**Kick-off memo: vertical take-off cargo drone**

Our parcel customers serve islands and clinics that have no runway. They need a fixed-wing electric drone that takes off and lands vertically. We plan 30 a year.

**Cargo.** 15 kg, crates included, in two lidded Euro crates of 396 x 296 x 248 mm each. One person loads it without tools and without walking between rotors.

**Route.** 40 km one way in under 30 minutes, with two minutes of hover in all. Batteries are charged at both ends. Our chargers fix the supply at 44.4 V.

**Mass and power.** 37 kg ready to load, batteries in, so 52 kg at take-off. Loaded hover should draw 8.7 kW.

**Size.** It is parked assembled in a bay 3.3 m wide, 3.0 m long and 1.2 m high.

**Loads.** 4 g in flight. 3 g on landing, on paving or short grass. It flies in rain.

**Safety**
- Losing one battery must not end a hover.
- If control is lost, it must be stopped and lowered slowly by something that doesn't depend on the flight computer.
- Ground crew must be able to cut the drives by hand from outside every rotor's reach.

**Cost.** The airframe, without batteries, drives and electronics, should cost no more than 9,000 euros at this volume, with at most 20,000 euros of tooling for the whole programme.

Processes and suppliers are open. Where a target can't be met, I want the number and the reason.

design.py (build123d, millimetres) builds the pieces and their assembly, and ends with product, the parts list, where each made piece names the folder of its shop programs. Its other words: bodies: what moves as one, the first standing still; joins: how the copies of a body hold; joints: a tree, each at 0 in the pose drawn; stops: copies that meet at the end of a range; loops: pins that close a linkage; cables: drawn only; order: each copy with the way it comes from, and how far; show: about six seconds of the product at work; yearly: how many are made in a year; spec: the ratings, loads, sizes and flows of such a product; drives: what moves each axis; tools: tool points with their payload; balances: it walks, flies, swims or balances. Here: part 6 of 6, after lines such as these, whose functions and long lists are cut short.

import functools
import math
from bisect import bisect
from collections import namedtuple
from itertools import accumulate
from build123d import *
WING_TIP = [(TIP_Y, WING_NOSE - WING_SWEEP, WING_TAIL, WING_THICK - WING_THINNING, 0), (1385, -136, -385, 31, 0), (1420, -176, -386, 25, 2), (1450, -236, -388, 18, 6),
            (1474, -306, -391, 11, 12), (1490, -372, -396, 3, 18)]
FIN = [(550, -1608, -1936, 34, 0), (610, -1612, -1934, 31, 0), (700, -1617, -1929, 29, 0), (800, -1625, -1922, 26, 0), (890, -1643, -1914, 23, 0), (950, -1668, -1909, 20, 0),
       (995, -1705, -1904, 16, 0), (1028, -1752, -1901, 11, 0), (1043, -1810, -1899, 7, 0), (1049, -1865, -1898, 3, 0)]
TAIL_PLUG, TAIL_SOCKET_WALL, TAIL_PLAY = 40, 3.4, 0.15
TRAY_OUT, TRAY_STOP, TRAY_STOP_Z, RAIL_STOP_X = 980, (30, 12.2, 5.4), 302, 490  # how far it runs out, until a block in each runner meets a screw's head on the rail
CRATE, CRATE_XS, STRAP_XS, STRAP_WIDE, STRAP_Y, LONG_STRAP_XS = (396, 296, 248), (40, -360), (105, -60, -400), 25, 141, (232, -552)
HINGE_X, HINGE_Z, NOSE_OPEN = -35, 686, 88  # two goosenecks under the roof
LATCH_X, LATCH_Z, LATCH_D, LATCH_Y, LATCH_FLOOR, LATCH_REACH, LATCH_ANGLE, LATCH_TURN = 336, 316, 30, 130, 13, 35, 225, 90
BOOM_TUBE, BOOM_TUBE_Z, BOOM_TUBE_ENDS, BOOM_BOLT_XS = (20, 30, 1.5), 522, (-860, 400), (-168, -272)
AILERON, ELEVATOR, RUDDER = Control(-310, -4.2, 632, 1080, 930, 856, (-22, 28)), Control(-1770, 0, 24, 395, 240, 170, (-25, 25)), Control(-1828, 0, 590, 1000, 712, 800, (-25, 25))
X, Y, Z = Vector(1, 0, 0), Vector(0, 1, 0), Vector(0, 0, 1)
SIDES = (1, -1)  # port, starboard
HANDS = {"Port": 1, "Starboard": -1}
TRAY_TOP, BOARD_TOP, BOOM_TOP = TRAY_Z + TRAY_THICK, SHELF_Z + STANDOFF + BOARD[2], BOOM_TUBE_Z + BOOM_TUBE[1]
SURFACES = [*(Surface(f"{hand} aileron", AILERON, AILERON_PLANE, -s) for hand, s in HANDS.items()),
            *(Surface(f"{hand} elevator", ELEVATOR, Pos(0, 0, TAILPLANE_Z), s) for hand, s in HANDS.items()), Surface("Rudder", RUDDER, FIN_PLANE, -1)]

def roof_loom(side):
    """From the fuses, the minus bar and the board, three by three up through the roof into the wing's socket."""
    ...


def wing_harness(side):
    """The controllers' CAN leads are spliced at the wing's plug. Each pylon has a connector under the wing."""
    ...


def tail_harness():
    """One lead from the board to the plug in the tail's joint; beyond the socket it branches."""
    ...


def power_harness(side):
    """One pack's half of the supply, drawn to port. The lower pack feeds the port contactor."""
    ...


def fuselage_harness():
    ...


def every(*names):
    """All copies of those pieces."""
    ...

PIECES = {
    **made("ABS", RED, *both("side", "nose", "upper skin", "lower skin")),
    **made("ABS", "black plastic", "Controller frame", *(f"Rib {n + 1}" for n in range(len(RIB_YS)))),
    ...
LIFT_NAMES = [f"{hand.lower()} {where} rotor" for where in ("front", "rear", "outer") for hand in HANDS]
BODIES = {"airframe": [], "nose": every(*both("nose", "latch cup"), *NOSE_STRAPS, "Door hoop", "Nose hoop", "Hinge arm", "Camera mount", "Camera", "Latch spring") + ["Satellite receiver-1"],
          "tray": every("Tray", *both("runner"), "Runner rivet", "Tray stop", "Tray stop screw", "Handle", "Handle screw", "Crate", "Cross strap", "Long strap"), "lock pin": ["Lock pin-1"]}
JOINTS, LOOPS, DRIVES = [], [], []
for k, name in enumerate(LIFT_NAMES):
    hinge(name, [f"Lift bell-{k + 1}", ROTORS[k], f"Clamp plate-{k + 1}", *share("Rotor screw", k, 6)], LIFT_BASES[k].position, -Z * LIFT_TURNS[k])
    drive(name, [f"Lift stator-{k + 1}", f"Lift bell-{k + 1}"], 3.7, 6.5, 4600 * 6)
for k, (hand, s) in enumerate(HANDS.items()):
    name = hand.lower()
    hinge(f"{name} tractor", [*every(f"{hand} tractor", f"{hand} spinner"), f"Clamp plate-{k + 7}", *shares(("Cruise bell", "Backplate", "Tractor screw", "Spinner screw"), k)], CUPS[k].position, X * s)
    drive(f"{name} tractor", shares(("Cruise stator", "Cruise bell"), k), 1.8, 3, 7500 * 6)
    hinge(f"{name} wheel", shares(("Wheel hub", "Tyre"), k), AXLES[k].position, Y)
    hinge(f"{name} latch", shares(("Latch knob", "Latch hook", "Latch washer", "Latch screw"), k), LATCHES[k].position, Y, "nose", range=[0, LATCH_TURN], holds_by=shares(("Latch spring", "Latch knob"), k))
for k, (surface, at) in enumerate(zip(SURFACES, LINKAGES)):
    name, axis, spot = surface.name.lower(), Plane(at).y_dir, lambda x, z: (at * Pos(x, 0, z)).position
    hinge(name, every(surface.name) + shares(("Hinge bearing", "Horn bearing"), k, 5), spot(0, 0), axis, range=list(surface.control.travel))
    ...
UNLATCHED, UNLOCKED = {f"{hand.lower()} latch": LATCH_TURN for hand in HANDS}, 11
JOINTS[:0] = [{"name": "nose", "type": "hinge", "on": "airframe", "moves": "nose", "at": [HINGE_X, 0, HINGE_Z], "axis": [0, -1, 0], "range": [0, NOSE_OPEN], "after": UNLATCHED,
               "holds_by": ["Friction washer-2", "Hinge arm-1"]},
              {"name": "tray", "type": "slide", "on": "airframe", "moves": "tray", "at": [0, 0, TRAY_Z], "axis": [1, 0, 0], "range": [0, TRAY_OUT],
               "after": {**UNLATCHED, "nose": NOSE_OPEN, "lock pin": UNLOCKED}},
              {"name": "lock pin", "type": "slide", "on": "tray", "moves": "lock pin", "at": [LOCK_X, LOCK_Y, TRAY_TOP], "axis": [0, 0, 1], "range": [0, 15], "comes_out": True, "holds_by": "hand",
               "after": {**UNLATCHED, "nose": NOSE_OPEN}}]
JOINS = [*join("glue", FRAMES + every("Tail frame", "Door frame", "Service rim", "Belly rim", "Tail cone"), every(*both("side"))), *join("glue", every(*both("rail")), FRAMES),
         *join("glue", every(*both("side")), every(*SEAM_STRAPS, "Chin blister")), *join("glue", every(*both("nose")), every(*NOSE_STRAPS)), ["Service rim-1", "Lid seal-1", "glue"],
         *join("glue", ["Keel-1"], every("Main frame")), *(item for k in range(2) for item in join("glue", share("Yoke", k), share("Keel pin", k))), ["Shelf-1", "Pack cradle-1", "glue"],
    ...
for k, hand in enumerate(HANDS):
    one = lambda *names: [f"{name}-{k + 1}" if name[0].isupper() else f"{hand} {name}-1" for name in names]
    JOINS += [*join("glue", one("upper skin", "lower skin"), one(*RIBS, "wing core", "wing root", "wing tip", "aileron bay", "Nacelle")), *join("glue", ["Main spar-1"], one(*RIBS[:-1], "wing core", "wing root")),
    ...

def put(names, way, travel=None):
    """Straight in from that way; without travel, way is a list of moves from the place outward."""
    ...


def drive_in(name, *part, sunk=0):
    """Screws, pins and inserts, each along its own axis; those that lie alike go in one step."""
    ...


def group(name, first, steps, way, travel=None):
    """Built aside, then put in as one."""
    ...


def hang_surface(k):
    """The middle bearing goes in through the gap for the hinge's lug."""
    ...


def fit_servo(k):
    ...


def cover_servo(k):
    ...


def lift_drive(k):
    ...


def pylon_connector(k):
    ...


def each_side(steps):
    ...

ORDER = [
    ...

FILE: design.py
    *each_side(lambda k, hand, out, nth: [
        *group(f"{hand} boom", nth("Boom tube"), [put(nth("Boom pylon"), X, 900), put(nth("Boom web"), Z, 170), *drive_in("Boom bolt", k, sunk=BOOM_TUBE[1]), put(nth("Rivet nut"), -Z, 15),
                                                  *pylon_connector(k), put(nth("Boom controller"), Z, 10), *drive_in("Controller screw", k), put(nth("Front pod"), X, 350), put(nth("Rear pod"), -X, 420),
                                                  *drive_in("Pod screw", k, sunk=8)], -Z, 40),
        *group(f"{hand} pod", nth("Outer pod"), [put(nth("Outer web"), Z, 150), *pylon_connector(k + 2)], -Z, 40)]),
    *drive_in("Front pylon bolt"), *drive_in("Rear pylon bolt"), put(every("Well cover", "Front bridle cover", "Rear bridle cover"), Z, 10),
    *group("tail", "Tail pod", [*drive_in("Tail insert"), put("Tail socket", X, 50), put("Tail plug", X, 30), put("Tail light", -X, 10), put("Fin spar", Z, 110), *group("fin", "Fin", [*hang_surface(4), *fit_servo(4), *cover_servo(4), put("Beacon", Z, 20)], Z, 350),
                                *group("tailplane", "Tailplane joiner", each_side(lambda k, hand, out, nth: group(f"{hand} tailplane", f"{hand} tailplane", [
                                    *hang_surface(k + 2), *fit_servo(k + 2), *cover_servo(k + 2)], out, 310)), -Z, 30)], -X, TAIL_PLUG + 15), *drive_in("Tail screw"),
    *(step for k in range(6) for step in lift_drive(k)),
    *each_side(lambda k, hand, out, nth: [put(nth("Backplate"), X, 10), put(f"{hand} tractor", X, 20), put([f"Clamp plate-{k + 7}"], X, 10), *drive_in("Tractor screw", k), put(f"{hand} spinner", X, 40),
                                          *drive_in("Spinner screw", k), *group(f"{hand} streamer", nth("Pitot cover", "Streamer"), [{"put": nth("Key ring"), "in_place": "opened"}], X, 25)]),
]

TRACTORS = [f"{hand.lower()} tractor" for hand in HANDS]
spin = lambda names, turns: dict.fromkeys(names, 360 * turns)
steer = lambda angle: {surface.name.lower(): angle * (surface.side if surface.control is AILERON else 1) for surface in SURFACES}
product = {
    "name": "Lift-plus-cruise VTOL cargo drone", "yearly": 30, "balances": True,
    "pieces": PIECES, "bodies": BODIES, "joins": JOINS, "joints": JOINTS, "loops": LOOPS, "drives": DRIVES,
    "tools": [{"on": "Tray-1", "at": [sum(CRATE_XS) / 2, 0, TRAY_TOP + CRATE[2] / 2], "payload_kg": 15}],
    "stops": [{"joint": "nose", "at": NOSE_OPEN, "between": ["Hinge arm-1", "Hinge stud-2"]}, {"joint": "tray", "at": 0, "between": ["Tray-1", "Rear frame-1"]},
              {"joint": "tray", "at": TRAY_OUT, "between": ["Tray stop-1", "Rail stop screw-1"]},
              *({"joint": f"{hand.lower()} latch", "at": at, "between": [f"Latch hook-{k + 1}", other]} for k, hand in enumerate(HANDS) for at, other in ((0, f"Catch pin-{k + 1}"), (LATCH_TURN, f"{hand} latch cup-1")))],
    # Supply. Two packs, 44.4 V, each with its own 300 A socket, 25 mm2 leads, 300 A contactor and 200 A fuse to the plus bar; minus goes straight to the minus bar.
    #   Each of the eight controllers (100 A) has its own 60 A fuse, a red and a black 4 mm lead through the wing's connector, a CAN lead, and three phases
    #   to its motor, which carry the Hall wires along. A shorted controller blows only its own fuse.
    #   The power board is fed from either pack ahead of its contactor, through a 10 A fuse at the stud, a pole of the master switch and a diode.
    #   Eight converters, each behind its own fuse, give
    #   8 V, 3 A for each of the five servos (2 A; the pulses come from the autopilot),
    #   5 V, 3 A twice: one for each of the autopilot's inputs. It feeds the modem, both satellite receivers, the lidar, the camera and, through the board, the pitot probes,
    #   12 V, 1 A for the four lights and the termination receiver's charger.
    # Stop. Each contactor's coil hangs on its own pack, through a fuse, a contact of the stop button on the tail cone and a contact of the termination receiver;
    #   no converter and no pin of the autopilot holds it. The precharge comes from behind the same contacts, so either stop leaves the plus bar dead.
    #   The button stays in while the nose is open, and is released from behind the rotors: the bar charges, and a second later the contactors close.
    #   The termination receiver runs on its own battery. On a radio command, on the autopilot's trigger, or when the autopilot falls silent in flight,
    #   it opens both contacts and fires the parachute. The motors brake electrically.
    "cables": [*(lead for side in SIDES for loom in (power_harness, roof_loom, wing_harness) for lead in loom(side)), *tail_harness(), *fuselage_harness()],
    "order": ORDER,
    "show": [{"move": UNLATCHED, "seconds": 0.3}, {"move": {"nose": NOSE_OPEN}, "seconds": 0.7}, {"move": {"lock pin": UNLOCKED}, "seconds": 0.1},
             {"move": {"tray": 650}, "seconds": 0.6}, {"move": {"tray": 0}, "seconds": 0.6}, {"move": {"lock pin": 0}, "seconds": 0.1},
             {"move": {"nose": 0}, "seconds": 0.6}, {"move": dict.fromkeys(UNLATCHED, 0), "seconds": 0.3}, {"move": spin(LIFT_NAMES, 3), "light": True, "seconds": 1, "steady": True},
             *({"move": {**spin(LIFT_NAMES, 3 + 2 * n), **spin(TRACTORS, 3 * n), **steer(angle)}, "seconds": 0.7, "steady": True} for n, angle in enumerate((22, -22, 0), 1))],
    "spec": {"size": [None, 2 * WING_TIP[-1][0], FIN[-1][0]], "grams": 37000, "volts": 44.4, "watts": 8700,
             "loads": [{"on": "Tray-1", "newtons": 147}]},
}
